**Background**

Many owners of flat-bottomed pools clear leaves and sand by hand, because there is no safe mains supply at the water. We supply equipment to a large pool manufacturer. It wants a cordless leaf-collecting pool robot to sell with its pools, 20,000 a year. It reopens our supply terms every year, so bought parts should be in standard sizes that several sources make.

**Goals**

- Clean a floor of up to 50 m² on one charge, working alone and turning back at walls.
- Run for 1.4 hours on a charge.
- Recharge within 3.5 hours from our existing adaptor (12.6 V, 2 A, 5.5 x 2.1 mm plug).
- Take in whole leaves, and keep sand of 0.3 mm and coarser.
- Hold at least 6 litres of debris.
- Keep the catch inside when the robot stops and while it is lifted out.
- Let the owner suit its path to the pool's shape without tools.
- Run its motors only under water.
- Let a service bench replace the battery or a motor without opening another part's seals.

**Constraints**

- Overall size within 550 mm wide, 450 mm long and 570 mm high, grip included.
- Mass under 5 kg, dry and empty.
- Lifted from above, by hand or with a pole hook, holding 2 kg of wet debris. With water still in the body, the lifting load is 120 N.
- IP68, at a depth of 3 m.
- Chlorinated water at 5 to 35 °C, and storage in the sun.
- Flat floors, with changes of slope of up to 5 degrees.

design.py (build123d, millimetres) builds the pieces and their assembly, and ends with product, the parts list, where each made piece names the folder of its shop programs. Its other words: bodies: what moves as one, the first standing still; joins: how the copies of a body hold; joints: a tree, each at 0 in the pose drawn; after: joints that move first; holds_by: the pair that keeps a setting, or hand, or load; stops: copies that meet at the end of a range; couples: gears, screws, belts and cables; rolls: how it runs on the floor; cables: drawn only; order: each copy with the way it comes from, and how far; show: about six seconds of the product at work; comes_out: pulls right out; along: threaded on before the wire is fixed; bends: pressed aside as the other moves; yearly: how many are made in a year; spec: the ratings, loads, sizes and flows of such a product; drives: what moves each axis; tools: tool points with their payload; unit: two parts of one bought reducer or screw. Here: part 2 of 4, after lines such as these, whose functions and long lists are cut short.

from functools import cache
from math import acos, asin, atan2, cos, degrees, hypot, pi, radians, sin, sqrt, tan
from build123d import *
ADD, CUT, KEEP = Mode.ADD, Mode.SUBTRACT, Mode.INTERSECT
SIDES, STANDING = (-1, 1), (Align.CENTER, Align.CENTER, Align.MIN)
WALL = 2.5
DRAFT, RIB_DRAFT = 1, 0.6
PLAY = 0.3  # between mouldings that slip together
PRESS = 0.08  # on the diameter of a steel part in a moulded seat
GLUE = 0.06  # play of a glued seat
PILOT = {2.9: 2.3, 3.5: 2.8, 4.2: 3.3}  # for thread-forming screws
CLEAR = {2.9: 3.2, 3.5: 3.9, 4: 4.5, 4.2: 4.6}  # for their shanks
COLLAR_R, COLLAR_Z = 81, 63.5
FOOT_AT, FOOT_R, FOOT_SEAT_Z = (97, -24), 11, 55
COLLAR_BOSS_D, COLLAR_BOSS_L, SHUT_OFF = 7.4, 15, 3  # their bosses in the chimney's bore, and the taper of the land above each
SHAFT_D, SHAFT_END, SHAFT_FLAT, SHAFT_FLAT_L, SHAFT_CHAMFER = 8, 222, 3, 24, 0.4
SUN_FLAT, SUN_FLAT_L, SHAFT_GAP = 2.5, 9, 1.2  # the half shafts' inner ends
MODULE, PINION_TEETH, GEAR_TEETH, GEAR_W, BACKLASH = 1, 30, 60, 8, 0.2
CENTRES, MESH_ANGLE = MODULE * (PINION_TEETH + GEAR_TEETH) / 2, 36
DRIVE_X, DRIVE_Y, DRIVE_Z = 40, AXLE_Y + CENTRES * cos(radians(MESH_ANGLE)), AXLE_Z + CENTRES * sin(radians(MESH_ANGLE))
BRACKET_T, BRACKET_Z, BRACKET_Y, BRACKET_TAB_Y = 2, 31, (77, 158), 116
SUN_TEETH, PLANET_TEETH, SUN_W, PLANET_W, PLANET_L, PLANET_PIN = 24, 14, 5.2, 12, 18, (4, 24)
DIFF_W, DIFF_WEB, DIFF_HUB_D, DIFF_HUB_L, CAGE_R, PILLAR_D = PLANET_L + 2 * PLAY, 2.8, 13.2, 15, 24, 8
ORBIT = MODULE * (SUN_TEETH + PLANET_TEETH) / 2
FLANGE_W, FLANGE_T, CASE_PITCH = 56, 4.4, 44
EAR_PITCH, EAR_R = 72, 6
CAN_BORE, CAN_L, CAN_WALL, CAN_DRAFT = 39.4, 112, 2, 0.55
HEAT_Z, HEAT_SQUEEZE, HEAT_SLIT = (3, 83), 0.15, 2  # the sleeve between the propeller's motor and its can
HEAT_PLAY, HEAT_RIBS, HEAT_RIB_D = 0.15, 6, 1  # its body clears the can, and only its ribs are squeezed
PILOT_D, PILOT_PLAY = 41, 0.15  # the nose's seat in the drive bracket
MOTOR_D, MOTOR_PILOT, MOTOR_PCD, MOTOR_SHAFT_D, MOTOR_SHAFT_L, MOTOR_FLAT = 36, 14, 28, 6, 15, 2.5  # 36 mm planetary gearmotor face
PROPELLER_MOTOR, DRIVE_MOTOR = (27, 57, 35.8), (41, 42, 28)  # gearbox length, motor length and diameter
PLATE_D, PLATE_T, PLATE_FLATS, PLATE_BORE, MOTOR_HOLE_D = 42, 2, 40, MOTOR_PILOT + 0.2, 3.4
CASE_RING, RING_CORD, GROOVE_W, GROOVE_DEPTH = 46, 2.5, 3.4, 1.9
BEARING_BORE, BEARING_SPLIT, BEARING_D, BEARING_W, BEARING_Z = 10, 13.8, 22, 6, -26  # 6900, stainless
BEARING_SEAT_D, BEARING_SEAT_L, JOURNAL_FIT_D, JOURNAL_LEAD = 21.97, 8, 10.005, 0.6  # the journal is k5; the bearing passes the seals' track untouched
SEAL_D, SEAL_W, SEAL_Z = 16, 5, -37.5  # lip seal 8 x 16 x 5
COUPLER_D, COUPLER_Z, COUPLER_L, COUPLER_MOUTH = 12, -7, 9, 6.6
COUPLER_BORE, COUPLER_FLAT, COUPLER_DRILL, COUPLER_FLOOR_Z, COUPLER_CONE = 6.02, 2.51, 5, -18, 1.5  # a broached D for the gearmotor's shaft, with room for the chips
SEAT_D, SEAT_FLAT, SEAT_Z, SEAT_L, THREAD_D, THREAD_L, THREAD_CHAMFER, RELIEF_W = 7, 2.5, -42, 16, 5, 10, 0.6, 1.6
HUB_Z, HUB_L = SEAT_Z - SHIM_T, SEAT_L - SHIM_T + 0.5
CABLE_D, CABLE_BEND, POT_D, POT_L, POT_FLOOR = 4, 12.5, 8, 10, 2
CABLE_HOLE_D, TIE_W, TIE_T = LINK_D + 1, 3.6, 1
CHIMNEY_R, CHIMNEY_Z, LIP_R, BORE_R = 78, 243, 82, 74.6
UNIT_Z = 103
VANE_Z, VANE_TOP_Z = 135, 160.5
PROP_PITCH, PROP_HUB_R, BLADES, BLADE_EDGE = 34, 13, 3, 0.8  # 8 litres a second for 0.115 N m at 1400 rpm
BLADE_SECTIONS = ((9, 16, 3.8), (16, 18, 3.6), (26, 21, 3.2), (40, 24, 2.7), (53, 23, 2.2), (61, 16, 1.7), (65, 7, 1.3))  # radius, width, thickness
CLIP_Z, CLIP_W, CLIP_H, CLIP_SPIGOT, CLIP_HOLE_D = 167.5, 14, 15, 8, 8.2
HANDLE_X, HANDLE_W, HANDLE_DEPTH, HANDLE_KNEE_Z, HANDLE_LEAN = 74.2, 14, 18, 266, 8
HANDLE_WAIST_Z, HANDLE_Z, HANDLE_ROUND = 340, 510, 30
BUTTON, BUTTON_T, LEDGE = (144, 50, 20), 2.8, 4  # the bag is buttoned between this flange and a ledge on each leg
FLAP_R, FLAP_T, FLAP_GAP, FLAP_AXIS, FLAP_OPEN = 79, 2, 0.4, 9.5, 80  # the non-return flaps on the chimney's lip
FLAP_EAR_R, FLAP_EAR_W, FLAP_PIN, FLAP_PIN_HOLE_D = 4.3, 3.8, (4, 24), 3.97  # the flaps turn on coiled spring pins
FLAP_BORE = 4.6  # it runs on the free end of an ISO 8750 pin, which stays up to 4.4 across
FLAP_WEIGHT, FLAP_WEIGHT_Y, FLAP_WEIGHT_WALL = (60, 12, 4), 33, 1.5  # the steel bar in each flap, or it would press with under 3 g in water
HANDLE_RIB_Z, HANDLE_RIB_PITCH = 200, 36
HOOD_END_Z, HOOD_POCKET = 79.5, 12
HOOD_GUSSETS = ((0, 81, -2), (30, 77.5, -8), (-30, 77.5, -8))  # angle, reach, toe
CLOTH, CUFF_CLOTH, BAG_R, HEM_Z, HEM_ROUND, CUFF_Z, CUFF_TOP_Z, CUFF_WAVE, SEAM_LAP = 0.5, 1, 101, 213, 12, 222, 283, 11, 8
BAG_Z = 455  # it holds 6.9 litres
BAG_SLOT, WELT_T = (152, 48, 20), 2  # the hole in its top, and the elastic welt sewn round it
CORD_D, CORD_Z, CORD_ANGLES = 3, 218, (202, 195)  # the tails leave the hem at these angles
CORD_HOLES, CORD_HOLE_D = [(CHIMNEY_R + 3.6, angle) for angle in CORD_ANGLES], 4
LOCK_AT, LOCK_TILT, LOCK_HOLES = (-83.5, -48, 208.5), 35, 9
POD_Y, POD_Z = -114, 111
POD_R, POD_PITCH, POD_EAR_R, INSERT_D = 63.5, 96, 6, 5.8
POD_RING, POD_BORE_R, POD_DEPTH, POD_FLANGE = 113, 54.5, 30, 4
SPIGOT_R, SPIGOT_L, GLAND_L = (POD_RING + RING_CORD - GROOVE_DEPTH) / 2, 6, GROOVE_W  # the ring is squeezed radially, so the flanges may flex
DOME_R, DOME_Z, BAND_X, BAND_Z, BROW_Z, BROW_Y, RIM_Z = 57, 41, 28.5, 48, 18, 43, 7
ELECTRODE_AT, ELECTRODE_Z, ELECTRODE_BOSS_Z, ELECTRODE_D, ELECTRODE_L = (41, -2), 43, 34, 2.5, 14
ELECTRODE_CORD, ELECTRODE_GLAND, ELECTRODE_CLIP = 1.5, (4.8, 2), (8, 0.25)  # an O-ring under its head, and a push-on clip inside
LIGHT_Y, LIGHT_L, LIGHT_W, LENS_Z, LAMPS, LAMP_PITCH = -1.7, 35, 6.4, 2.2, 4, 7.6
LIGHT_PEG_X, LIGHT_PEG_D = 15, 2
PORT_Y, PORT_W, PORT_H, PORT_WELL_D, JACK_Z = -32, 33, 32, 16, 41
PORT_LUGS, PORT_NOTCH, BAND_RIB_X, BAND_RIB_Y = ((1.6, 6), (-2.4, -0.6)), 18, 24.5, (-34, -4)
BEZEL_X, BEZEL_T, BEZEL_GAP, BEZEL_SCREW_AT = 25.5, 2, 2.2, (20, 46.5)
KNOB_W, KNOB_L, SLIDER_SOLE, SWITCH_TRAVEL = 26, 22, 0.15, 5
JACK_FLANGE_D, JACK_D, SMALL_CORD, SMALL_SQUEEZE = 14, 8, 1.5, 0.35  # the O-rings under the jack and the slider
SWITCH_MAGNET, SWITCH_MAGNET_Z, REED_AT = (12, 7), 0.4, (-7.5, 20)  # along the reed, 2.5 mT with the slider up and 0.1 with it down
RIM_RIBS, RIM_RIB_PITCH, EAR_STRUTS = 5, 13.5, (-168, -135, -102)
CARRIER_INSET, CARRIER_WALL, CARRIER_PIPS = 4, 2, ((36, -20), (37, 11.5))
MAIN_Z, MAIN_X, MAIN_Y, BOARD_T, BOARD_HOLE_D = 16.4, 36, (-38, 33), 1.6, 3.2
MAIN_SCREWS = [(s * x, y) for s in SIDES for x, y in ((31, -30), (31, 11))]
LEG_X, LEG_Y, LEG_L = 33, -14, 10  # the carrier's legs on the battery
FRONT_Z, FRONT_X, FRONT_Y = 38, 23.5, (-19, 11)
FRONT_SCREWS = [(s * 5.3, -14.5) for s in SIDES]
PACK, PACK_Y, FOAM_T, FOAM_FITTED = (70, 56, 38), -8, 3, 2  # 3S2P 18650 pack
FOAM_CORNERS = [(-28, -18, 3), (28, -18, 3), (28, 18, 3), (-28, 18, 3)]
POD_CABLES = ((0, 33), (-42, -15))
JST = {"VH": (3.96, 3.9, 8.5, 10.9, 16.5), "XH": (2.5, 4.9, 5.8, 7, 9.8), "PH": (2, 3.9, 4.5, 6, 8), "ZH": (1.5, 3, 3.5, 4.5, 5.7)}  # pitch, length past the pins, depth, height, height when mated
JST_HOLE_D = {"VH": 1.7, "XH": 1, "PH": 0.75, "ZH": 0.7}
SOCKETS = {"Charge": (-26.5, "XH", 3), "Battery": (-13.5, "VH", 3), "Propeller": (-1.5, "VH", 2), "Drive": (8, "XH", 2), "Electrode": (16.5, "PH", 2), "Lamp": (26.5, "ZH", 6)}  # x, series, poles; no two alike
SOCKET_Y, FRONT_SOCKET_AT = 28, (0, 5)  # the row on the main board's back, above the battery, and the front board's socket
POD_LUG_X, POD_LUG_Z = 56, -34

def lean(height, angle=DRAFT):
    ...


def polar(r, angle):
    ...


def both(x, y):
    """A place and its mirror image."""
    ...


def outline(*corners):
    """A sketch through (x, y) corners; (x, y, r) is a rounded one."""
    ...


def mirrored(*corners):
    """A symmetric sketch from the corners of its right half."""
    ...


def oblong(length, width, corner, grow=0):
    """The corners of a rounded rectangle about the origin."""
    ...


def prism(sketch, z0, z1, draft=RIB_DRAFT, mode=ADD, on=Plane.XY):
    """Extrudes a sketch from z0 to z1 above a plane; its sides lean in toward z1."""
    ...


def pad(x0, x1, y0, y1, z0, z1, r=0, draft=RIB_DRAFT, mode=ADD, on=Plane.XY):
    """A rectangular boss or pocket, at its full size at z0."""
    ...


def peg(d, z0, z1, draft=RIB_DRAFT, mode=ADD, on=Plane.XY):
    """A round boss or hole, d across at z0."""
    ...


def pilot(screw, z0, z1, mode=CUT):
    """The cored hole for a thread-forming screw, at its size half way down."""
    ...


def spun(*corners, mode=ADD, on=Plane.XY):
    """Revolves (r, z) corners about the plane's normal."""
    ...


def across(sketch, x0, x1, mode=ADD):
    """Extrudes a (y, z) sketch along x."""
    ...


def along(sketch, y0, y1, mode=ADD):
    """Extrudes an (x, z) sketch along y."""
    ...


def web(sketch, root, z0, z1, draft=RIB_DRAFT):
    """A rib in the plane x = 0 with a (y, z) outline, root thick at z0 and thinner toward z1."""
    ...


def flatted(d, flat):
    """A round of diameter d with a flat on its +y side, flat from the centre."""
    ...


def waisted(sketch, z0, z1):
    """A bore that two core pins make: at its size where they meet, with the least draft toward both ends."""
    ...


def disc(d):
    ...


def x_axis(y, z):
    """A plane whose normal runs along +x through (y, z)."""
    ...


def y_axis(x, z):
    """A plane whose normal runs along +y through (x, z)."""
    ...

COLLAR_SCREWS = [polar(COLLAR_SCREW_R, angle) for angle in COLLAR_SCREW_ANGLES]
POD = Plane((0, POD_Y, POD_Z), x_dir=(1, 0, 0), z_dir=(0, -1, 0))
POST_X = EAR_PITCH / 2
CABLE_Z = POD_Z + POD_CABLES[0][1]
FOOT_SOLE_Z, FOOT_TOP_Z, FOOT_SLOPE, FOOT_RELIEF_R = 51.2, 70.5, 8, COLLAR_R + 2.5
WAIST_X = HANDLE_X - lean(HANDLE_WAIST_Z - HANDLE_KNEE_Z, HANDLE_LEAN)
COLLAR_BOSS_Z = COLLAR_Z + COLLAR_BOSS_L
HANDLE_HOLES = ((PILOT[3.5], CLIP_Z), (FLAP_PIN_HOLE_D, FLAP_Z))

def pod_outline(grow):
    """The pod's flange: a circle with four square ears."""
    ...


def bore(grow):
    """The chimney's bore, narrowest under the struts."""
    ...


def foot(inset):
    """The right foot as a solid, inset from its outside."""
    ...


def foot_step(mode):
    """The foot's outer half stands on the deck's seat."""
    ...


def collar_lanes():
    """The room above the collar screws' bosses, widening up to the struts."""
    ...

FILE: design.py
@cache
def make_chimney():
    half = HOOD_POCKET / 2
    with BuildPart() as hood:
        prism(pod_outline(4.3), -80, 0, on=POD)
        with BuildPart(mode=CUT):
            prism(pod_outline(0.6), 1, -81, on=POD)
            for s in SIDES:  # a dent in each leg holds a screw of the pod
                pad(s * (POD_LUG_X - 0.2), s * 80, -half - WALL - 0.4, half + WALL + 0.4, -82, POD_LUG_Z + half + WALL, 3, mode=CUT, on=POD)
        across(outline((POD_Y - 5, HOOD_END_Z + 0.1), (0, HOOD_END_Z - 2), (0, 0), (POD_Y - 5, 0)), -80, 80, CUT)
        for s in SIDES:
            pad(POD_Y - POD_LUG_Z - half, -30, -half, half, s * (POD_R + 8), s * (POD_LUG_X + PLAY + WALL), 3, 1.5, CUT, x_axis(0, POD_Z))
        # three gussets on a raised pad
        for angle, reach, toe in HOOD_GUSSETS:
            with Locations(POD.location * Rot(0, 0, angle)):
                back = POD_Y + sqrt(CHIMNEY_R**2 - (reach * sin(radians(angle))) ** 2)
                add(web(outline((POD_R + 2, toe), (POD_R + 3.4, toe), (reach, back + 1), (reach, back - 9), (POD_R + 2, back - 9)), 3, back - 9, 0))
        with BuildPart():
            spun((0, 160), (CHIMNEY_R + 5, 160), (CHIMNEY_R + 0.8, 195), (0, 195))  # the pad is kept thin against sink
            peg(115, 50, 90, 3, KEEP, Plane((0, 0, 137.4), x_dir=(1, 0, 0), z_dir=(0, -1, 0)))
            prism(pod_outline(2), 1, -81, 0, CUT, POD)
        # stops for the pod's back
        with Locations(POD.location):
            for x in (-14, 14):
                pad(x - 1.2, x + 1.2, -38, 44, -42, -POD_DEPTH)
    with BuildPart() as right:
        add(foot(0))
        add(foot(WALL), mode=CUT)
        with Locations(FOOT_AT):
            peg(9, FOOT_TOP_Z + 0.5, FOOT_SEAT_Z)
            pilot(4.2, FOOT_SEAT_Z, FOOT_TOP_Z - 0.5)
            foot_step(CUT)
        peg(2 * FOOT_RELIEF_R, COLLAR_Z, 40, -DRAFT, CUT)
        along(outline((CHIMNEY_R - 4, 74), (CHIMNEY_R + 1.5, 74), (CHIMNEY_R + 0.8, 78.5), (CHIMNEY_R - 4, 83)), FOOT_AT[1] + 8, FOOT_AT[1] + 10.5)
        # guard rib behind the side clip, and the stud under it
        y = CLIP_W / 2 + PLAY
        prism(outline((y, CLIP_Z - 7.5), (y + 2.2, CLIP_Z - 7.5), (y + 2.2, CLIP_Z + 8), (y, CLIP_Z + 8)), CHIMNEY_R - 2, CHIMNEY_R + 7, 2, on=Plane.YZ)
        peg(2.6, CHIMNEY_R - 1, CHIMNEY_R + 2, 8, on=x_axis(0, CLIP_Z - CLIP_H / 2 - 1.6))
    with BuildPart() as struts:  # they carry the propeller unit
        hub_r, half_way = CAN_BORE / 2 + CAN_WALL + PLAY, CABLE_HOLE_D / 2 + 0.4
        spun((hub_r, VANE_Z), (hub_r + 2.8, VANE_Z), (hub_r + 2.5, VANE_TOP_Z), (hub_r + 0.3, VANE_TOP_Z))
        for s in SIDES:
            pad(s * (hub_r + 1), s * (BORE_R + 2), -1.5, 1.5, VANE_Z, VANE_TOP_Z)
            pad(s * half_way, s * (half_way + 2.2), -hub_r, -BORE_R - 2, VANE_Z, VANE_TOP_Z)  # the front strut is a channel for the cable
            for way in SIDES:  # guides for the handle's legs
                pad(s * (HANDLE_X - 7), s * (BORE_R + 1.5), way * (HANDLE_DEPTH / 2 - 0.1), way * (HANDLE_DEPTH / 2 + 2.7), VANE_Z, HEM_Z)
        pad(-half_way - 1, half_way + 1, -hub_r - 0.6, -BORE_R - 2, VANE_Z, VANE_Z + WALL, draft=0)
        pad(-1.5, 1.5, hub_r + 1, BORE_R + 2, VANE_Z, VANE_TOP_Z)
        with Locations(*both(POST_X, 0)):
            spun((0, UNIT_Z), (4.4, UNIT_Z), (5, VANE_Z), (4.7, VANE_TOP_Z), (0, VANE_TOP_Z))
            peg(5.4, VANE_TOP_Z, UNIT_Z + 16, mode=CUT)
            pilot(3.5, UNIT_Z, UNIT_Z + 17)
    with BuildPart() as bosses:  # for the collar screws; above each, a land on the bore drafts toward the lip
        collar_lanes()
        peg(2 * BORE_R, VANE_Z, COLLAR_BOSS_Z, mode=CUT)
        with Locations(*COLLAR_SCREWS):
            peg(COLLAR_BOSS_D, COLLAR_Z, COLLAR_BOSS_Z, -RIB_DRAFT)
        peg(2 * (CHIMNEY_R - 1), COLLAR_Z, VANE_Z, 0, KEEP)
    with BuildPart() as chimney:
        spun((0, COLLAR_Z), (CHIMNEY_R, COLLAR_Z), (CHIMNEY_R, CHIMNEY_Z - 3.5, 1), (LIP_R, CHIMNEY_Z - 3, 1), (LIP_R, CHIMNEY_Z, 1), (0, CHIMNEY_Z))
        add([hood.part, right.part, right.part.mirror(Plane.YZ)])
        with BuildPart(mode=CUT):
            bore(0)
        add([struts.part, bosses.part])
        with BuildPart(mode=CUT):
            with Locations(*COLLAR_SCREWS):
                pilot(3.5, COLLAR_Z, COLLAR_BOSS_Z - WALL, ADD)
            peg(CABLE_HOLE_D, -BORE_R + 1, -CHIMNEY_R - 1, 0, on=y_axis(0, CABLE_Z))
            for s in SIDES:
                peg(CLIP_HOLE_D, s * (BORE_R - 1), s * (CHIMNEY_R + 1), 0, on=x_axis(0, CLIP_Z))
                peg(CLEAR[2.9], s * (POD_LUG_X - 1), s * (POD_LUG_X + 4), 0, on=x_axis(POD_Y - POD_LUG_Z, POD_Z))
    return chimney.part


def make_side_clip():
    """Its z points out of the chimney, y up."""
    with BuildPart() as clip:
        pad(-CLIP_W / 2, CLIP_W / 2, -CLIP_H / 2, CLIP_H / 2, 0, 6.5, 1.5, 2)
        across(outline((-2.5, 7), (-2.5, 5.6), (CLIP_H / 2 + 1, 4), (CLIP_H / 2 + 1, 7)), -CLIP_W, CLIP_W, CUT)
        peg(CLIP_SPIGOT, 0, HANDLE_X - CHIMNEY_R)
        peg(7.6, 7, 1, DRAFT, CUT)
        peg(CLEAR[3.5], -5, 2, 0, CUT)
        with GridLocations(CLIP_W - 4.6, CLIP_H - 4.6, 2, 2):
            peg(2.2, 0, 2.8, 2, CUT)
    return clip.part


def handle_outline(inset):
    """The legs lean in to the waist, and rise through the bag's top to the grip."""
    knee = inset * tan(radians(HANDLE_LEAN / 2))
    return mirrored((HANDLE_X - inset, VANE_TOP_Z - 10), (HANDLE_X - inset, HANDLE_KNEE_Z - knee, 150 - inset), (WAIST_X - inset, HANDLE_WAIST_Z - knee, 150 + inset),
                    (WAIST_X - inset, HANDLE_Z - inset, HANDLE_ROUND - inset))


@cache
def make_handle():
    """A ribbed channel about the plane z = 0, y up, open to the back."""
    with BuildSketch() as hoop:
        add(handle_outline(0))
        add(Pos(0, -0.01) * handle_outline(HANDLE_W), mode=CUT)
        with Locations((0, VANE_TOP_Z)):
            Rectangle(200, 40, align=(Align.CENTER, Align.MAX), mode=CUT)
    with BuildSketch() as pockets:
        add(handle_outline(2.4))
        add(Pos(0, -0.01) * handle_outline(HANDLE_W - 2.4), mode=CUT)
        with Locations((0, CLIP_Z + 4)):
            Rectangle(200, 40, align=(Align.CENTER, Align.MAX), mode=CUT)
        # the last of these ribs closes each leg's channel level with the shut flaps
        with Locations(*[(0, z) for z in (*range(HANDLE_RIB_Z, HANDLE_Z - 30, HANDLE_RIB_PITCH), CHIMNEY_Z + FLAP_T / 2)]):
            Rectangle(200, 2, mode=CUT)
        with Locations(*both(12, HANDLE_Z)):
            Rectangle(2, 60, mode=CUT)
    (length, width, _), welt_z = BUTTON, BAG_Z + CLOTH + WELT_T
    with BuildPart() as button:
        pad(-length, length, welt_z, welt_z + BUTTON_T, 0, width / 2 + 1)
        along(outline(*oblong(*BUTTON)), welt_z - 1, welt_z + BUTTON_T + 1, KEEP)
        for s in SIDES:
            pad(s * (WAIST_X - 1), s * (WAIST_X + LEDGE), BAG_Z - 2, BAG_Z + CLOTH, 0, HANDLE_DEPTH / 2 - 2, draft=DRAFT)
    with BuildPart() as handle:
        prism(hoop.sketch, 0, HANDLE_DEPTH / 2, DRAFT)
        with Locations(*both(HANDLE_X - HANDLE_W / 2, CLIP_Z)):
            pad(-4.6, 4.6, -4.5, 1.8, HANDLE_DEPTH / 2, 3.8, draft=DRAFT, mode=CUT)
        mirror(about=Plane.XY)
        prism(pockets.sketch, -HANDLE_DEPTH / 2, HANDLE_DEPTH / 2 - WALL, DRAFT, CUT)
        add([button.part, button.part.mirror(Plane.XY)])
        for s in SIDES:
            for d, height in HANDLE_HOLES:
                peg(d, s * (HANDLE_X + 1), s * (HANDLE_X - HANDLE_W - 1), 0, CUT, x_axis(height, 0))
    return handle.part


def flap_ears():
    """From and to, along x: one ear lies against a leg of the handle, the other against its fellow flap's."""
    x = HANDLE_X - HANDLE_W - FLAP_GAP
    return (-x, FLAP_EAR_W - x), (x - 2 * FLAP_EAR_W - FLAP_GAP, x - FLAP_EAR_W - FLAP_GAP)


def make_flap():
    """Half of the chimney's lid, on the +y side of its hinge: the stream lifts it against the handle, and it sinks shut under the catch."""
    x, y, r = HANDLE_X - HANDLE_W - FLAP_GAP, HANDLE_DEPTH / 2 + FLAP_GAP, FLAP_EAR_R
    with BuildSketch() as lid:
        add(mirrored((x, FLAP_GAP), (x, y), (2 * FLAP_R, y), (2 * FLAP_R, 2 * FLAP_R)))
        Circle(FLAP_R, mode=KEEP)
    ear = outline((FLAP_GAP, 1), (4 * r, 1), (r - 1.5, FLAP_AXIS + r, r), (-r, FLAP_AXIS + r, r - 0.1), (-r, FLAP_AXIS - r, r - 0.1), (FLAP_GAP, FLAP_AXIS - r))
    with BuildPart() as flap:
        prism(lid.sketch, 0, FLAP_T, DRAFT)
        for x0, x1 in flap_ears():
            with Locations(((x0 + x1) / 2, 0)):
                add(web(ear, FLAP_EAR_W, 1, FLAP_AXIS + r + 1))
        (length, width, height), wall = FLAP_WEIGHT, FLAP_WEIGHT_WALL
        top = FLAP_T + height + wall
        with Locations((0, FLAP_WEIGHT_Y)):  # the frame that holds the weight, open above
            pad(-length / 2 - wall, length / 2 + wall, -width / 2 - wall, width / 2 + wall, FLAP_T - 0.5, top, 1.5, DRAFT)
            pad(-length / 2, length / 2, -width / 2, width / 2, FLAP_T, FLAP_T + height, draft=0, mode=CUT)
            pad(2 - length / 2, length / 2 - 2, 2 - width / 2, width / 2 - 2, top + 0.5, FLAP_T + height - 1, 1, DRAFT, CUT)
        peg(FLAP_BORE, -HANDLE_X, HANDLE_X, 0, CUT, x_axis(0, FLAP_AXIS))
    return flap.part


def make_flap_weight():
    """The flap is moulded round it."""
    with BuildPart() as bar:
        Box(*FLAP_WEIGHT, align=STANDING)
    return bar.part


def hem_corners(grow):
    """The hem's upper face, as (r, z, radius): up the chimney, over the drawcord, down again and out to the cuff."""
    foot, top, mitre = HEM_Z + CLOTH, CORD_Z + 2.6 - grow, 0.83 * grow
    return [(CHIMNEY_R + grow, foot), (CHIMNEY_R + grow, top, 2.3 - grow), (CHIMNEY_R + 5.4 - mitre, top, 2.3 - grow), (CHIMNEY_R + 6.6 - mitre, foot + CLOTH - grow, 1.2 + grow),
            (BAG_R - CLOTH + grow, foot + CLOTH - grow, HEM_ROUND - CLOTH + grow), (BAG_R - CLOTH + grow, CUFF_Z + SEAM_LAP)]


def make_bag_hem():
    with BuildPart() as hem:
        spun(*hem_corners(0), *hem_corners(CLOTH)[::-1])
    return hem.part


def make_bag_facing():
    """A flat ring of the same jersey, sewn on along both its edges, closes the cord's tunnel; the tails leave by two buttonholes."""
    with BuildPart() as facing:
        add(make_ring(2 * CHIMNEY_R, 2 * (BAG_R - HEM_ROUND), CLOTH))
        with Locations(*[polar(*at) for at in CORD_HOLES]):
            Hole(CORD_HOLE_D / 2)
    return facing.part


def cuff_top(angle):
    """The cuff's upper edge rides higher at the sides."""
    return CUFF_TOP_Z + CUFF_WAVE * cos(radians(2 * angle))


def make_bag_cuff():
    with BuildPart() as cuff:
        spun((BAG_R, CUFF_Z), (BAG_R + CUFF_CLOTH, CUFF_Z), (BAG_R + CUFF_CLOTH, CUFF_TOP_Z + 20), (BAG_R, CUFF_TOP_Z + 20))
        sections = [Wire.make_polygon([(*polar(r, a), z) for r, z in ((BAG_R - 3, cuff_top(a)), (BAG_R + 4, cuff_top(a)), (BAG_R + 4, BAG_Z), (BAG_R - 3, BAG_Z))]) for a in range(0, 181, 10)]
        with PolarLocations(0, 2):
            add(Solid.make_loft(sections), mode=CUT)
    return cuff.part


MESH_Z = CUFF_TOP_Z - CUFF_WAVE - SEAM_LAP


def make_bag_mesh():
    with BuildPart() as mesh:  # 250 micron
        spun((BAG_R - CLOTH, MESH_Z), (BAG_R, MESH_Z), (BAG_R, BAG_Z), (BAG_R - CLOTH, BAG_Z))
    return mesh.part


def make_bag_top():
    """A disc of the same mesh, overlocked to the tube edge to edge."""
    with BuildPart() as top:
        peg(2 * BAG_R, 0, CLOTH, 0)
        prism(outline(*oblong(*BAG_SLOT)), 0, CLOTH, 0, CUT)
    return top.part


WELT_HOLE = (2 * WAIST_X, HANDLE_DEPTH, 0.5)


def make_bag_welt():
    """It stretches over the handle's flange."""
    with BuildPart() as welt:
        prism(outline(*oblong(*BAG_SLOT, SEAM_LAP)), 0, WELT_T, 0)
        prism(outline(*oblong(*WELT_HOLE)), 0, WELT_T, 0, CUT)
    return welt.part


LOCK = Plane(Location(LOCK_AT, (0, 90 + LOCK_TILT, 0)))


def make_cord_lock():
    with BuildPart() as lock:
        spun((0, -11), (3, -11), (3, -9.5), (2.2, -9.5), (2.2, -8), (3.4, -8), (4.6, 0, 25), (3.4, 8), (2.6, 8), (2.6, 9.5), (3.6, 9.5), (3.6, 11), (0, 11))
        for s in SIDES:
            peg(CORD_D, -6, 6, 0, CUT, y_axis(0, s * LOCK_HOLES / 2))
    return lock.part


def make_drawcord():
    """A turn round the hem's neck, and two tails through the lock, knotted twice."""
    r, ring_r = CORD_D / 2, CHIMNEY_R + CLOTH / 5 + CORD_D / 2  # drawn tight, it squeezes the hem
    knot, end = Vector(-93, -60, 199), Vector(-108, -60, 194)
    with BuildPart() as cord:
        with Locations((0, 0, CORD_Z)):
            Torus(ring_r, r)
        for s, (hole_r, angle) in zip((1, -1), CORD_HOLES):
            above, below = (LOCK.from_local_coords((0, way * 4.8, s * LOCK_HOLES / 2)) for way in (1, -1))
            through = (below - above).normalized()
            start, hole, drop = (Vector(*polar(*at), z) for at, z in (((ring_r + 0.6, angle), CORD_Z), ((hole_r, angle), HEM_Z), ((hole_r + 1.2, angle + 2), HEM_Z - 4)))
            with BuildLine(mode=Mode.PRIVATE) as tail:
                Spline(start, hole, drop, above, tangents=((0, 0, -1), through))
                Line(above, below)
                Spline(below, knot + (0, 0, -1.9 * s), (knot + end) / 2 + (0, 0, -3 * s), end + (0, 0, -1.9 * s), tangents=(through, (-1, 0, -0.2)))
            path = tail.wire()
            add(Solid.sweep(Face(Wire.make_circle(r - 0.1, Plane(path @ 0, z_dir=path % 0))), path))
        for centre, tilt in ((knot, 80), (end, 50)):
            with Locations(Location(centre, (0, tilt, 0))):
                spun((0, -3.6), (4.6, -3.6, 1.7), (4.6, -0.2, 1.4), (3.2, 0), (4.6, 0.2, 1.4), (4.6, 3.6, 1.7), (0, 3.6))
    return cord.part


# ---------------------------------------------------------------- pod

SLOPE_SUM = BROW_Y + BROW_Z  # y + z on the cover's 45 degree slope
KNOB_Y = 27.5
SLOPE = Plane((0, KNOB_Y, SLOPE_SUM - KNOB_Y), x_dir=(1, 0, 0), z_dir=(0, 1, 1))
PACK_Z = WALL - POD_DEPTH + FOAM_FITTED
POD_EARS = [(a * POD_PITCH / 2, b * POD_PITCH / 2) for a in SIDES for b in SIDES]


def dome(inset, base=-1, band=True):
    """The cover's dome as a solid, inset from its outside, with the raised band down its middle."""
    t = inset
    with BuildPart() as body:
        spun((0, base), (DOME_R - t, base), (DOME_R - 0.5 - t, 16 - 0.3 * t, 10 - t), (47 - 0.7 * t, DOME_Z - t, 7 - t), (0, DOME_Z - t))
        if band:
            with BuildPart():
                pad(t - BAND_X - 0.8, BAND_X + 0.8 - t, t - DOME_R, DOME_R, base + 1, BAND_Z - t, draft=DRAFT)
                across(outline((t - 56, base), (t - 55.5, 15), (t - 51.5, 26), (t - 50.5, BAND_Z + 1), (70, BAND_Z + 1), (70, base)), -40, 40, KEEP)
                peg(2 * (DOME_R - 0.4 - t), base, BAND_Z + 1, 1.5, KEEP)
        brow, total = BROW_Z - t, SLOPE_SUM - t * sqrt(2)
        across(outline((70, brow), (total - brow, brow), (total - 60, 60), (70, 60)), -70, 70, CUT)
    return body.part


@cache
def make_pod_cover():
    ex, ey = ELECTRODE_AT
    with BuildPart() as flange:
        prism(pod_outline(0), 0, RIM_Z, DRAFT)
        prism(pod_outline(-1.6), RIM_Z + 0.1, WALL, DRAFT, CUT)
        with BuildPart():
            with PolarLocations(0, 4):
                with PolarLocations(0, RIM_RIBS, -RIM_RIB_PITCH * (RIM_RIBS - 1) / 2, RIM_RIB_PITCH * RIM_RIBS):
                    pad(DOME_R - 1, POD_R - 1, -0.6, 0.6, 1, RIM_Z - 1)
                with PolarLocations(0, 2, -RIM_RIB_PITCH * (RIM_RIBS - 1) / 2, 2 * RIM_RIB_PITCH * (RIM_RIBS - 1)):  # the outer ribs climb the dome
                    pad(DOME_R - 1.5, DOME_R + 2.2, -0.9, 0.9, 1, RIM_Z + 4, draft=DRAFT)
                for angle in EAR_STRUTS:
                    with Locations(Location((POD_PITCH / 2, POD_PITCH / 2), angle)):
                        pad(3, 16, -0.6, 0.6, 1, RIM_Z - 1)
            with Locations(*POD_EARS):
                peg(10, 1, RIM_Z + 1)
    with BuildPart() as cover:
        add([flange.part, dome(0, 1)])
        with BuildPart():
            # pads round the electrodes, the port's frame, the lamp window's frame and the cheeks beside the bezel
            for s in SIDES:
                prism(outline((s * 27, ey - 7.5), (s * (ex + 6), ey - 6, 5.5), (s * (ex + 6), ey + 6, 5.5), (s * 27, ey + 7.5)), DOME_Z - 3, ELECTRODE_Z - 1, 3)
                with Locations((s * (BEZEL_X + PLAY + 1.3), 0)):
                    add(web(outline((BROW_Y + 3, BROW_Z - 1), (BROW_Y + 3, BROW_Z + 4), (BROW_Y, BROW_Z + 4), (SLOPE_SUM - BAND_Z + 2, BAND_Z + 2), (SLOPE_SUM - BAND_Z - 2, BAND_Z + 2), (SLOPE_SUM - BAND_Z - 2, BAND_Z - 1),
                                    (SLOPE_SUM - BAND_Z, BAND_Z - 1), (BROW_Y, BROW_Z - 1)), 2.6, BROW_Z - 2, BAND_Z + 3))
            with Locations((0, PORT_Y)):
                pad(-PORT_W / 2, PORT_W / 2, -PORT_H / 2, PORT_H / 2, BAND_Z - 1, BAND_Z + 3, 1.5, 2)
                for s in SIDES:
                    for y0, y1 in PORT_LUGS:
                        pad(s * (PORT_W / 2 - 1), s * (PORT_W / 2 + 1.5), y0, y1, BAND_Z - 1, BAND_Z + 2.4, draft=2)
                pad(1.4 - PORT_W / 2, PORT_W / 2 - 1.4, 1.4 - PORT_H / 2, PORT_H / 2 - 1.4, BAND_Z + 3, BAND_Z, 0.8, DRAFT, CUT)
                pad(-PORT_NOTCH / 2, PORT_NOTCH / 2, PORT_H / 2 - 2, PORT_H / 2 + 1, BAND_Z + 4, BAND_Z + 1.8, draft=2, mode=CUT)
            pad(-20.5, 20.5, -12, 9, BAND_Z - 1, BAND_Z + 0.8, 3, 5)
            pad(-19.3, 19.3, -10.8, 7.8, BAND_Z + 1, BAND_Z, 2, 5, CUT)
            # the bar and its two blocks over the lamps, and a rib down each side of the band
            pad(-16, 16, 5.8, 7.2, BAND_Z - 1, BAND_Z + 1.2, draft=5)
            for s in SIDES:
                pad(s * 16.6, s * 19.6, 8.1, 10.2, BAND_Z - 1, BAND_Z + 1.6, draft=5)
                pad(s * (BAND_RIB_X - 0.7), s * (BAND_RIB_X + 0.7), *BAND_RIB_Y, BAND_Z - 1, BAND_Z + 1, draft=5)
        add(dome(WALL), mode=CUT)
        with BuildPart():
            r, end = POD_BORE_R + 0.05, 0.6 - SPIGOT_L  # the spigot that carries the O-ring
            spun((r, 0.5), (SPIGOT_R + 0.02, 0.5), (SPIGOT_R - 0.04, end), (SPIGOT_R - 0.5, -SPIGOT_L), (r + 0.5, -SPIGOT_L), (r + 0.06, end))
            with Locations(*both(ex, ey)):
                peg(ELECTRODE_CLIP[0] + 0.2, DOME_Z - 1.5, ELECTRODE_BOSS_Z)
                peg(7.5, DOME_Z - 0.5, ELECTRODE_Z)
            with Locations((0, PORT_Y)):
                peg(PORT_WELL_D + 4.6, BAND_Z - 1, JACK_Z - WALL, DRAFT)
            for x, y in both(*BEZEL_SCREW_AT):  # blind, so that the pod stays tight, and joined to the wall
                with Locations(Location((x, y), degrees(atan2(y, x)))):
                    pad(-3.2, 5, -3.2, 3.2, BROW_Z - 1, BROW_Z - 10, 2.4)
        with BuildPart(mode=CUT):
            with Locations(*POD_EARS):
                peg(INSERT_D - PRESS, RIM_Z + 1, 0)
            with Locations((0, PORT_Y)):
                peg(PORT_WELL_D + 0.2, BAND_Z + 1, JACK_Z, DRAFT)
                peg(JACK_D + 0.2, JACK_Z - 4, JACK_Z + 1, 0)
                peg(JACK_D + 2.6 * SMALL_CORD, JACK_Z + 1, JACK_Z - SMALL_CORD + SMALL_SQUEEZE, 0)
            with Locations(*both(*BEZEL_SCREW_AT)):
                peg(2.6, BROW_Z + 1, BROW_Z - 8.2)
            with Locations(*both(ex, ey)):
                peg(ELECTRODE_D + 0.1, ELECTRODE_Z, ELECTRODE_BOSS_Z, 0)
                peg(ELECTRODE_GLAND[0], ELECTRODE_Z, ELECTRODE_Z - ELECTRODE_GLAND[1], 0)
                peg(ELECTRODE_GLAND[0] + 0.3, ELECTRODE_Z, ELECTRODE_Z - 0.6, 20)  # lead-in for the ring
    return cover.part


ELECTRODE_PROFILE = [(0, -ELECTRODE_L), (ELECTRODE_D / 2 - 0.3, -ELECTRODE_L), (ELECTRODE_D / 2, 0.3 - ELECTRODE_L), (ELECTRODE_D / 2, -0.2), (ELECTRODE_D / 2 + 0.2, 0), (2.8, 0), (2.8, 0.7), (1.7, 1.5), (0, 1.7)]


@cache
def make_electrode():
    with BuildPart() as pin:
        spun(*ELECTRODE_PROFILE)
    return pin.part


def potting_well(face_z, way, mode):
    """A cup round a cable, open to the water at face_z, so that the pressure seats the resin in it."""
    end = face_z + way * (POT_L + POT_FLOOR)
    if mode == ADD:
        peg(POT_D + 4.2, face_z + way, end)
    else:
        peg(POT_D, face_z, face_z + way * POT_L, mode=CUT)
        peg(CABLE_D + 0.2, face_z, end, 0, CUT)

@cache
def make_pod_shell():
    back, gland, floor, (w, h, _) = WALL - POD_DEPTH, SPIGOT_R + GROOVE_DEPTH, -SPIGOT_L - 0.2, PACK
    with BuildPart() as shell:
        prism(pod_outline(0), 0, -POD_FLANGE, DRAFT)
        peg(2 * (POD_BORE_R + WALL - 0.6), -1, -POD_DEPTH)
        # a channel for the cover's spigot and its O-ring; the inner wall centres cover and carrier
        spun((0, 3), (POD_BORE_R, 3), (POD_BORE_R, -1), (gland + WALL - 0.2, -1), (gland + WALL - 0.3, -GLAND_L - 1.6), (SPIGOT_R + 1.6, floor - 2.2), (0, floor - 2.2))
        spun((POD_BORE_R - 0.48, 4), (POD_BORE_R - 0.36, floor), (SPIGOT_R + 0.35, floor), (SPIGOT_R + 0.4, -GLAND_L), (gland, -GLAND_L), (gland, -0.8), (gland + 0.4, 0), (gland + 0.4, 4), mode=CUT)
        peg(2 * (POD_BORE_R - 1.6), 3, back, mode=CUT)
        peg(2 * (POD_BORE_R - 1.3), 3, 2, 30, CUT)
        with BuildPart():
            for s in SIDES:
                # cradle for the battery, seats for the carrier, lugs for the hood's screws
                for y in (PACK_Y - 17, PACK_Y + 17):
                    pad(s * (w / 2 + 0.3), s * sqrt((POD_BORE_R - 0.5) ** 2 - y * y), y - 1, y + 1, back - 1, 0)
                for x, y0, y1 in ((18, PACK_Y - h / 2 - 0.3, -51), (30, PACK_Y + h / 2 + 0.3, 45)):
                    pad(s * x - 1, s * x + 1, y0, y1, back - 1, 0)
                pad(s * (POD_LUG_X - 11), s * POD_LUG_X, -3.5, 3.5, -POD_DEPTH + 1, POD_LUG_Z - 3.5, 1)
            pad(-1, 1, -POD_BORE_R + 1, -POD_BORE_R + 6, back - 1, 3)  # key for the carrier
            with Locations(*POD_CABLES):
                potting_well(-POD_DEPTH, 1, ADD)
        with Locations(*POD_CABLES):
            potting_well(-POD_DEPTH, 1, CUT)
        with Locations(*POD_EARS):
            peg(CLEAR[4], 1, -POD_FLANGE - 1, 0, CUT)
        for s in SIDES:
            peg(PILOT[2.9], s * (POD_LUG_X + 1), s * (POD_LUG_X - 9), 0, CUT, x_axis(0, POD_LUG_Z))
    return shell.part


def carrier_windows():
    """Room for the electrodes, the port's well, the front board's plug, the bezel's bosses and the shell's key."""
    with Locations(*both(*ELECTRODE_AT)):
        peg(10, 20, DOME_Z, 1.5)
    with Locations((0, PORT_Y)):
        peg(PORT_WELL_D + 6.5, 20, DOME_Z, 1.5)
    pad(-13, 13, 2, 10, 30, DOME_Z, 1, 2)
    pad(-25, 25, BEZEL_SCREW_AT[1] - 4.5, 60, -1, DOME_Z, 2, 1.5)
    pad(-1.2, 1.2, -60, -45, -1, 3.2, draft=DRAFT)


@cache
def make_carrier():
    face = DOME_Z - CARRIER_INSET
    with BuildPart() as carrier:
        add(dome(CARRIER_INSET + 0.5, 0, False))
        add(dome(CARRIER_INSET + 0.5 + CARRIER_WALL, -1, False), mode=CUT)
        with BuildPart():
            with Locations(*MAIN_SCREWS):
                peg(6.2, face - 2, MAIN_Z + BOARD_T)
            for s in SIDES:
                pad(s * LEG_X - 1.1, s * LEG_X + 1.1, LEG_Y - LEG_L / 2, LEG_Y + LEG_L / 2, face - 2, PACK_Z + PACK[2])
            with Locations(*FRONT_SCREWS):
                peg(6, face - 1, FRONT_Z)
                peg(6, face - 1, face - 7.5)
            with Locations(*both(FRONT_X - 2.5, FRONT_Y[1] - 2.5)):
                peg(3, face - 1, FRONT_Z)
            with Locations(*[at for pip in CARRIER_PIPS for at in both(*pip)]):  # the cover bears on them
                peg(2.4, face - 1.5, DOME_Z - WALL)
        with BuildPart(mode=CUT):
            with Locations(*MAIN_SCREWS):
                pilot(2.9, MAIN_Z + BOARD_T, MAIN_Z + 11, ADD)
                peg(3.2, face + 2, MAIN_Z + 10.5)
            with Locations(*FRONT_SCREWS):
                peg(PILOT[2.9], face - 8, FRONT_Z, 0)
            carrier_windows()
    return carrier.part


def bezel_profile(inset):
    total, flat = SLOPE_SUM + (BEZEL_GAP + BEZEL_T - inset) * sqrt(2), BROW_Z + 6 - inset
    top, low, lip = 54.5 - inset, SLOPE_SUM - BAND_Z - 2 + inset, BAND_Z + 3 - inset
    return outline((top + 0.2, BROW_Z - 1), (top, flat), (total - flat, flat), (total - lip, lip), (low, lip), (low - 0.6, BROW_Z - 1))


def knob_window():
    half = KNOB_L / 2
    pad(-KNOB_W / 2 - PLAY, KNOB_W / 2 + PLAY, -half - SWITCH_TRAVEL, half, BEZEL_GAP - 0.5, 12, 1, 0, on=SLOPE)


@cache
def make_switch_bezel():
    with BuildPart() as bezel:
        across(bezel_profile(0), -30, 30)
        pad(-BEZEL_X, BEZEL_X, 0, 60, BROW_Z - 1, BAND_Z + 4, mode=KEEP)
        with BuildPart(mode=CUT):
            across(bezel_profile(BEZEL_T), -30, 30)
            pad(BEZEL_T - BEZEL_X, BEZEL_X - BEZEL_T, 0, 60, BROW_Z - 2, BAND_Z + 4, mode=KEEP)
        with Locations(*both(*BEZEL_SCREW_AT)):
            peg(10, BROW_Z + 5, BROW_Z)
        with BuildPart(mode=CUT):
            across(outline((60, BROW_Z), (BROW_Y, BROW_Z), (SLOPE_SUM - BAND_Z, BAND_Z), (0, BAND_Z), (0, 0), (60, 0)), -30, 30)
            knob_window()
            with Locations(*both(*BEZEL_SCREW_AT)):
                peg(7.4, BROW_Z + 12, BROW_Z + 2, DRAFT)
                peg(CLEAR[2.9], BROW_Z - 1, BROW_Z + 3, 0)
            pad(-20, 20, 5, SLOPE_SUM - BAND_Z + 0.8, BAND_Z - 1, BAND_Z + 4, 2, DRAFT)
            with BuildSketch(mode=Mode.PRIVATE) as arc:  # the arc between the screws
                with Locations((0, BEZEL_SCREW_AT[1] - 3)):
                    Circle(5.2)
                    Circle(4.4, mode=CUT)
                with Locations((0, BEZEL_SCREW_AT[1])):
                    Rectangle(12, 6, align=(Align.CENTER, Align.MIN), mode=KEEP)
            prism(arc.sketch, BROW_Z + 7, BROW_Z + 5.6, 0)
    return bezel.part


def make_slider():
    """It stands on the cover's slope; y runs up the slope."""
    half, wing = KNOB_L / 2, BEZEL_GAP - SLIDER_SOLE
    with BuildPart() as slider:
        pad(-KNOB_W / 2, KNOB_W / 2, -half, half, wing, 13, 1.5, 2)
        across(outline((-half - 1, 12.5), (-4, 12.5), (half + 1, 8), (half + 1, 14), (-half - 1, 14)), -KNOB_W, KNOB_W, CUT)
        for y in (3, 6, 9):  # grip ribs
            pad(1.5 - KNOB_W / 2, KNOB_W / 2 - 1.5, y - 0.7, y + 0.7, 8, 13.6 - 0.28 * (y + 4), 0.5, 4)
        pad(-KNOB_W / 2 - 3.5, KNOB_W / 2 + 3.5, -half, half, wing, SLIDER_SOLE, 1.5, 0)
        # cored from below round the magnet's socket
        with BuildPart(mode=CUT):
            pad(2 - KNOB_W / 2, KNOB_W / 2 - 2, 2 - half, half - 2, 0, 11, 1, 2)
            across(outline((-half, 10.4), (-4, 10.4), (half, 6.1), (half, 12), (-half, 12)), -KNOB_W, KNOB_W, CUT)
            r, seat = SWITCH_MAGNET[0] / 2 + 1.6, SMALL_CORD - SMALL_SQUEEZE - 0.05  # the socket's rim presses the friction ring on the slope
            spun((r - 2.2, seat), (r, seat), (r + 0.2, 12), (r - 2.4, 12), mode=CUT)
        peg(SWITCH_MAGNET[0] + 2 * GLUE, SWITCH_MAGNET_Z + SWITCH_MAGNET[1], 0, -RIB_DRAFT, CUT)
    return slider.part


def make_port_cover():
    w, h = PORT_W / 2 - 1.7, PORT_H / 2 - 1.7
    with BuildPart() as cap:
        pad(-w, w, -h, h, 0, 2.6, 1, 2)
        pad(-3, 3, h - 3, h - 0.5, 2, 5, 0.8, 3)  # finger tab
        r = PORT_WELL_D / 2 + 0.35
        spun((r - 2.2, 0), (r, 0), (r - 0.05, -3.5), (r - 0.7, -4.3), (r - 2, -4.3))
    return cap.part


def make_light_bar():
    with BuildPart() as bar:
        with BuildSketch() as lens:
            SlotOverall(LIGHT_L, LIGHT_W)
        prism(lens.sketch, LENS_Z, 5, 2)
        with Locations(*both(LIGHT_PEG_X, 0)):
            peg(3.2, LENS_Z, 0, DRAFT)
            r = LIGHT_PEG_D / 2 - GLUE
            spun((0, 0), (r, 0), (r, -BOARD_T), (r - 0.3, -2), (0, -2))
    return bar.part


def main_board_corners():
    """The main board's outline: clipped corners, and a notch for each of the carrier's legs."""
    (y0, y1), x = MAIN_Y, MAIN_X
    right = [(x - 7, y0), (x, y0 + 7), (x, LEG_Y - LEG_L / 2 - 1), (LEG_X - 2, LEG_Y - LEG_L / 2 - 1, 1), (LEG_X - 2, LEG_Y + LEG_L / 2 + 1, 1), (x, LEG_Y + LEG_L / 2 + 1), (x, y1 - 6), (x - 3, y1)]
    return right + [(-c[0], *c[1:]) for c in right[::-1]]


def make_main_board():
    with BuildPart() as board:
        prism(outline(*main_board_corners()), 0, BOARD_T, 0)
        with Locations(*MAIN_SCREWS):
            Hole(BOARD_HOLE_D / 2)
        for name, (_, series, _) in SOCKETS.items():
            with Locations(*[(x, SOCKET_Y) for x in pins(name)]):
                Hole(JST_HOLE_D[series] / 2)
    return board.part


def pins(name):
    """The x of each pole of a socket on the main board."""
    x, series, poles = SOCKETS[name]
    return [x + JST[series][0] * (k - (poles - 1) / 2) for k in range(poles)]


def plug_body(name, grow, z0, z1, mode):
    """A JST housing with its key, pierced for its contacts."""
    _, series, poles = SOCKETS[name]
    pitch, extra, depth, *_ = JST[series]
    x, y = (pitch * (poles - 1) + extra) / 2 - 0.6 + grow, depth / 2 - 0.6 + grow
    pad(-x, x, -y, y, z0, z1, draft=0, mode=mode)
    if grow < 0.5:
        pad(-0.6 - grow, 0.6 + grow, -depth / 2, 0, z0, z1, draft=0, mode=mode)
    with GridLocations(pitch, 0, poles, 1):
        peg(0.7 * pitch, 0, z1, 0, CUT)


def make_socket(name):
    height = JST[SOCKETS[name][1]][3]
    with BuildPart() as socket:
        plug_body(name, 0.6, 0, height, ADD)
        plug_body(name, 0, height / 4, height, CUT)
    return socket.part


def make_plug(name):
    *_, height, mated = JST[SOCKETS[name][1]]
    with BuildPart() as plug:
        plug_body(name, 0.01, height / 4, mated, ADD)
    return plug.part


def make_front_board():
    with BuildPart() as board:
        pad(-FRONT_X, FRONT_X, *FRONT_Y, 0, BOARD_T, draft=0)
        with Locations(*FRONT_SCREWS):
            Hole(BOARD_HOLE_D / 2)
        with Locations(*both(LIGHT_PEG_X, LIGHT_Y)):
            Hole(LIGHT_PEG_D / 2)
    return board.part


def make_battery():
    w, h, t = PACK
    with BuildPart() as pack:  # six cells, two deep, in their shrink sleeve
        with BuildSketch() as cells:
            with GridLocations(h / 3, t / 2 - 0.4, 3, 2):
                Circle(h / 6 + 0.01)
            Rectangle(2 * h / 3, t - 3)
            Rectangle(h - 3, t / 2)
            Rectangle(h, t, mode=KEEP)
        across(Pos(0, t / 2) * cells.sketch, -w / 2, w / 2)
        pad(-w / 2, w / 2, -h / 3, h / 3, 0, t, draft=0)
    return pack.part


def make_protection_board():
    with BuildPart() as board:
        Box(50, 1.2, 22, align=(Align.CENTER, Align.MIN, Align.CENTER))
        with Locations(*[(x, 1.2, 0) for x in (-17, -8, 8, 17)]):
            Box(5, 1.6, 6, align=(Align.CENTER, Align.MIN, Align.CENTER))
    return board.part


def make_battery_pad():
    with BuildPart() as foam:
        prism(outline(*FOAM_CORNERS), 0, FOAM_T, 0)
    return foam.part


# ---------------------------------------------------------------- sealed motor unit

CASE_SCREWS = [(a * CASE_PITCH / 2, b * CASE_PITCH / 2) for a in SIDES for b in SIDES]
MOTOR_SCREWS = [polar(MOTOR_PCD / 2, 45 + 90 * k) for k in range(4)]
NOSE_TIP_Z = SEAL_Z - WALL


def plate_outline(grow):
    with BuildSketch() as plate:
        Circle(PLATE_D / 2 + grow)
        Rectangle(2 * PLATE_D, PLATE_FLATS + 2 * grow, mode=KEEP)
    return plate.sketch


def make_motor_plate():
    with BuildPart() as plate:
        prism(plate_outline(0), 0, PLATE_T, 0)
        Hole(PLATE_BORE / 2)
        with Locations(*MOTOR_SCREWS):
            Hole(MOTOR_HOLE_D / 2)
    return plate.part


@cache
def make_motor_nose():
    groove, bearing_r, seal_r, top = (CASE_RING + RING_CORD) / 2, BEARING_SEAT_D / 2, SEAL_D / 2, BEARING_Z + BEARING_SEAT_L
    pilot_r, pilot_z = (PILOT_D - PILOT_PLAY) / 2, -FLANGE_T - BRACKET_T
    with BuildPart() as nose:
        with BuildSketch() as flange:
            RectangleRounded(FLANGE_W, FLANGE_W, (FLANGE_W - CASE_PITCH) / 2)
            SlotCenterToCenter(EAR_PITCH, 2 * EAR_R)
        prism(flange.sketch, 0, -FLANGE_T, DRAFT)
        spun((0, -1), (pilot_r, -1), (pilot_r, pilot_z - 0.2), (pilot_r - 0.5, pilot_z - 1.2), (bearing_r + 2.7, top + 2), (bearing_r + 2.5, BEARING_Z - 2), (seal_r + 2.7, BEARING_Z - 3.5), (seal_r + 2.5, NOSE_TIP_Z, 1.5), (0, NOSE_TIP_Z))
        spun((0, 1), (17.9, 1), (17.8, -6), (bearing_r + 0.4, top + 3), (bearing_r + 0.3, top + 0.6), (bearing_r, top), (bearing_r, BEARING_Z), (seal_r + 0.5, BEARING_Z), (seal_r + 0.03, BEARING_Z - 1),
             (seal_r - 0.08, SEAL_Z), (SHAFT_D / 2 + 0.7, SEAL_Z), (SHAFT_D / 2 + 0.7, NOSE_TIP_Z - 1), (0, NOSE_TIP_Z - 1), mode=CUT)
        prism(plate_outline(0.15), 1, -PLATE_T, 0, CUT)
        spun((groove - GROOVE_W / 2, 1), (groove - GROOVE_W / 2, -GROOVE_DEPTH), (groove + GROOVE_W / 2, -GROOVE_DEPTH), (groove + GROOVE_W / 2, 1), mode=CUT)
        with Locations(*CASE_SCREWS):
            peg(CLEAR[3.5], -FLANGE_T, 0, mode=CUT)
        with Locations(*both(EAR_PITCH / 2, 0)):
            peg(CLEAR[4], -FLANGE_T, 0, mode=CUT)
    return nose.part


def make_bearing_spacer():
    """It presses the bearing home by its outer ring, and the motor plate then keeps it there."""
    r, length = BEARING_SEAT_D / 2 - 0.1, -PLATE_T - 0.1 - BEARING_Z - BEARING_W
    top = r - lean(length, RIB_DRAFT)
    with BuildPart() as spacer:
        spun((r - 1.6, 0), (r, 0), (top, length), (top - 1.6, length))
    return spacer.part


def can_r(z):
    """The can's inside, z above its flange."""
    return CAN_BORE / 2 - lean(z, CAN_DRAFT)


@cache
def make_motor_can():
    r, end_r = can_r(0), can_r(CAN_L)
    with BuildPart() as can:
        pad(-FLANGE_W / 2, FLANGE_W / 2, -FLANGE_W / 2, FLANGE_W / 2, 0, 3.5, (FLANGE_W - CASE_PITCH) / 2, DRAFT)
        spun((0, 1), (r + CAN_WALL, 1), (end_r + CAN_WALL, CAN_L + CAN_WALL, 2.5 + CAN_WALL), (0, CAN_L + CAN_WALL))
        with PolarLocations(0, 4, 45):
            pad(r + 1, CASE_PITCH / sqrt(2), -1, 1, 1, 12)
        with Locations(*CASE_SCREWS):
            peg(7.8, 1, 14)
            pilot(3.5, 0, 14)
        spun((0, 0), (r, 0), (end_r, CAN_L, 2.5), (0, CAN_L), mode=CUT)
        potting_well(CAN_L + CAN_WALL, -1, ADD)
        potting_well(CAN_L + CAN_WALL, -1, CUT)
    return can.part


def make_heat_sleeve():
    """Alumina-filled silicone, 2 W/(m K), wedged by its ribs between motor and can: 2 K/W to the water in all. The slit lets the air out."""
    (z0, z1), (gearbox, _, motor_d) = HEAT_Z, PROPELLER_MOTOR
    foot, top = (Vector(can_r(z) + HEAT_SQUEEZE - HEAT_RIB_D / 2, 0, z) for z in HEAT_Z)
    with BuildPart() as rib:
        extrude(Pos(foot) * disc(HEAT_RIB_D), (top - foot).length, dir=top - foot)
    with BuildPart() as sleeve:
        spun((MOTOR_D / 2, z0), (can_r(z0) - HEAT_PLAY, z0), (can_r(z1) - HEAT_PLAY, z1), (motor_d / 2, z1), (motor_d / 2, gearbox), (MOTOR_D / 2, gearbox))
        with PolarLocations(0, HEAT_RIBS):
            add(rib.part)
        pad(-HEAT_SLIT / 2, HEAT_SLIT / 2, 0, CAN_BORE, z0, z1, mode=CUT, draft=-RIB_DRAFT)
    return sleeve.part


def make_gearmotor(gearbox, motor, motor_d):
    """A 36 mm planetary gearmotor; its face is at z = 0 and its shaft points down."""
    with BuildPart() as case:
        spun((0, -1.5), (MOTOR_PILOT / 2, -1.5), (MOTOR_PILOT / 2, 0), (MOTOR_D / 2, 0), (MOTOR_D / 2, gearbox), (motor_d / 2, gearbox), (motor_d / 2, gearbox + motor, 2), (6, gearbox + motor), (6, gearbox + motor + 3), (0, gearbox + motor + 3))
        with Locations(*both(motor_d / 2 - 4, 0)):
            pad(-0.4, 0.4, -1.5, 1.5, gearbox + motor - 1, gearbox + motor + 5, draft=0)
        with Locations(*MOTOR_SCREWS):
            peg(3, 0, 6, 0, CUT)
        peg(MOTOR_SHAFT_D + 0.1, -2, 10, 0, CUT)
    return case.part


def make_gearmotor_shaft():
    with BuildPart() as shaft:
        prism(flatted(MOTOR_SHAFT_D, MOTOR_FLAT), -MOTOR_SHAFT_L, -3, 0)
        peg(MOTOR_SHAFT_D, -3, 10, 0)
    return shaft.part


def make_output_shaft():
    """A fitting sleeve takes the greased lips over its thread, flat and shoulder."""
    end, shoulder, lead_z = SEAT_Z - SEAT_L, BEARING_Z + BEARING_W, BEARING_Z - JOURNAL_LEAD
    with BuildPart() as shaft:
        journal, r, seat, tip, root = JOURNAL_FIT_D / 2, SHAFT_D / 2, SEAT_D / 2, THREAD_D / 2, THREAD_D / 2 - THREAD_CHAMFER
        spun((0, COUPLER_Z), (COUPLER_D / 2 - 0.4, COUPLER_Z), (COUPLER_D / 2, COUPLER_Z - 0.4), (COUPLER_D / 2, shoulder), (journal, shoulder), (journal, BEARING_Z), (journal - JOURNAL_LEAD / 2, lead_z),
             (r, lead_z), (r, SEAT_Z + 0.6), (r - 0.2, SEAT_Z), (seat, SEAT_Z), (seat, end + 0.4), (seat - 0.4, end), (root, end), (root, end - RELIEF_W), (tip, end - RELIEF_W),
             (tip, end - THREAD_L + THREAD_CHAMFER), (root, end - THREAD_L), (0, end - THREAD_L))
        drill, mouth = COUPLER_DRILL / 2, COUPLER_MOUTH / 2
        spun((0, COUPLER_Z), (mouth, COUPLER_Z), (drill, COUPLER_Z - mouth + drill), (drill, COUPLER_FLOOR_Z), (0, COUPLER_FLOOR_Z - COUPLER_CONE), mode=CUT)
        prism(flatted(COUPLER_BORE, COUPLER_FLAT), COUPLER_Z, COUPLER_Z - COUPLER_L, 0, CUT)
        pad(-5, 5, SEAT_FLAT, 5, SEAT_Z, end, draft=0, mode=CUT)
    return shaft.part


def hub_bore():
    """The D bore that fits the output shaft; z = 0 bears on the shim."""
    waisted(flatted(SEAT_D + 0.06, SEAT_FLAT + 0.03), 0, -HUB_L)


def blade_section(x, width, thickness):
    """A lens across the blade, x from the axis; its blunt edges lie on a true helix."""
    rise, middle = PROP_PITCH * atan2(width / 2, x) / (2 * pi), -HUB_L / 2
    upper, lower = ([(x, s * width / 2, middle + s * rise + way * (BLADE_EDGE if s else thickness) / 2) for s in (-way, 0, way)] for way in (1, -1))
    return Wire([Edge.make_three_point_arc(*upper), Edge.make_line(upper[2], lower[0]), Edge.make_three_point_arc(*lower), Edge.make_line(lower[2], upper[0])])


@cache
def make_propeller():
    with BuildPart() as blade:
        add(Solid.make_loft([blade_section(*section) for section in BLADE_SECTIONS]))
    with BuildPart() as propeller:
        spun((0, 0), (PROP_HUB_R, 0), (PROP_HUB_R + 0.1, -HUB_L / 2), (PROP_HUB_R, -HUB_L), (0, -HUB_L))
        with PolarLocations(0, BLADES):
            add(blade.part)
        with BuildPart(mode=CUT):  # the hub is cored from above
            spun((6.2, 1), (PROP_HUB_R - 2.2, 1), (PROP_HUB_R - 2.4, 2.8 - HUB_L), (6.4, 2.8 - HUB_L))
            with PolarLocations(0, BLADES):
                pad(0, PROP_HUB_R, -1.1, 1.1, -HUB_L, 2, mode=CUT)
        hub_bore()
    return propeller.part


def gear_outline(teeth):
    """Involute teeth of 20 degrees, one of them on +x."""
    pitch_r = MODULE * teeth / 2
    base_r, tip_r, root_r = pitch_r * cos(radians(20)), pitch_r + MODULE, pitch_r - 1.25 * MODULE
    involute = lambda r: degrees(tan(acos(min(base_r / r, 1))) - acos(min(base_r / r, 1)))
    half = lambda r: degrees((pi * MODULE / 2 - BACKLASH / 2) / (2 * pitch_r)) + involute(pitch_r) - involute(r)
    start_r, edges = max(base_r, root_r), []
    for k in range(teeth):
        at = 360 * k / teeth
        up, down = ([polar(r, at + s * half(r)) for r in (root_r, start_r, pitch_r, tip_r)] for s in SIDES)
        edges += [Edge.make_three_point_arc(*up[1:]), Edge.make_line(up[3], down[3]), Edge.make_three_point_arc(*down[:0:-1]), Edge.make_line(down[0], polar(root_r, at + 360 / teeth - half(root_r)))]
        edges += [Edge.make_line(*flank[:2]) for flank in (up, down) if start_r > root_r]
    return Sketch() + Face(Wire(edges))


def make_pinion():
    rim_r, hub_r = MODULE * PINION_TEETH / 2 - 4, 6.3
    with BuildPart() as pinion:
        prism(gear_outline(PINION_TEETH), 0, -GEAR_W, 0)
        for face, way in ((0, -1), (-GEAR_W, 1)):
            spun((hub_r, face), (rim_r, face), (rim_r - 0.1, face + way * 2.6), (hub_r + 0.1, face + way * 2.6), mode=CUT)
        peg(2 * hub_r, -GEAR_W, -HUB_L)
        hub_bore()
    return pinion.part


# Two pairs of planets; in each, the first meshes with the right sun, the second with the left, and both with each other.
CAGE_ANGLE = 90 / SUN_TEETH
PLANET_ANGLES = [CAGE_ANGLE + pair + s * degrees(asin(MODULE * PLANET_TEETH / 2 / ORBIT)) for pair in (90, 270) for s in SIDES]
PILLARS = [polar(ORBIT, CAGE_ANGLE + turn) for turn in (0, 180)]


def carrier_seats(angles):
    """The hub that runs on a half shaft, and the blind seats of the planets' pins; z = 0 faces the planets."""
    d, length = PLANET_PIN
    depth = (length - DIFF_W) / 2 + 0.2
    peg(DIFF_HUB_D, -1, -DIFF_HUB_L)
    with Locations(*[polar(ORBIT, angle) for angle in angles]):
        peg(d + 4.4, -1, -depth - 2)
        peg(d + 0.05, 0, -depth, 0, CUT)
    waisted(disc(SHAFT_D + 0.2), 0, -DIFF_HUB_L)


def make_gear():
    """The large gear is also one cheek of the differential."""
    rim_r = MODULE * GEAR_TEETH / 2 - 4
    with BuildPart() as gear:
        prism(gear_outline(GEAR_TEETH), 0, -GEAR_W, 0)
        peg(2 * rim_r, -GEAR_W, -DIFF_WEB, DRAFT, CUT)
        carrier_seats(PLANET_ANGLES)
        with Locations(*PILLARS):
            Hole(CLEAR[3.5] / 2)
    return gear.part


def make_cage():
    """The differential's other cheek; it is open all round, so that sand washes out."""
    with BuildPart() as cage:
        peg(2 * CAGE_R, 0, -DIFF_WEB, DRAFT)
        carrier_seats([angle - CAGE_ANGLE for angle in PLANET_ANGLES])
        with Locations(*both(ORBIT, 0)):
            peg(PILLAR_D, 0, DIFF_W)
            pilot(3.5, DIFF_W, 4)
            peg(3.4, -DIFF_WEB, 2, DRAFT, CUT)
    return cage.part


@cache
def make_sun():
    length = PLANET_L / 2 - 0.1
    with BuildPart() as sun:
        prism(gear_outline(SUN_TEETH), 0, SUN_W, 0)
        peg(MODULE * SUN_TEETH - 7, SUN_W, SUN_W / 2, DRAFT, CUT)
        prism(flatted(SHAFT_D + 6.2, SUN_FLAT + 3.1), SUN_W / 2, length)
        waisted(flatted(SHAFT_D + 0.1, SUN_FLAT + 0.05), 0, length)
    return sun.part


@cache
def make_planet():
    with BuildPart() as planet:
        for end in (0, PLANET_W):
            prism(gear_outline(PLANET_TEETH), PLANET_W / 2, end)
        peg(PLANET_PIN[0] + 4, PLANET_W, PLANET_L)
        waisted(disc(PLANET_PIN[0] + 0.2), 0, PLANET_L)
    return planet.part


# The drive unit's own frame: its -z is +x, and its -y points at the cross shaft.
DRIVE = Plane((DRIVE_X, DRIVE_Y, DRIVE_Z), x_dir=(0, -sin(radians(MESH_ANGLE)), cos(radians(MESH_ANGLE))), z_dir=(-1, 0, 0))
BRACKET_X = DRIVE_X + FLANGE_T
GEAR_X = DRIVE_X - HUB_Z
DIFF_X = GEAR_X - DIFF_W / 2
BRACKET_HALF = DIFF_X - BRACKET_X - BRACKET_T  # from the differential's middle to the inside of each upright
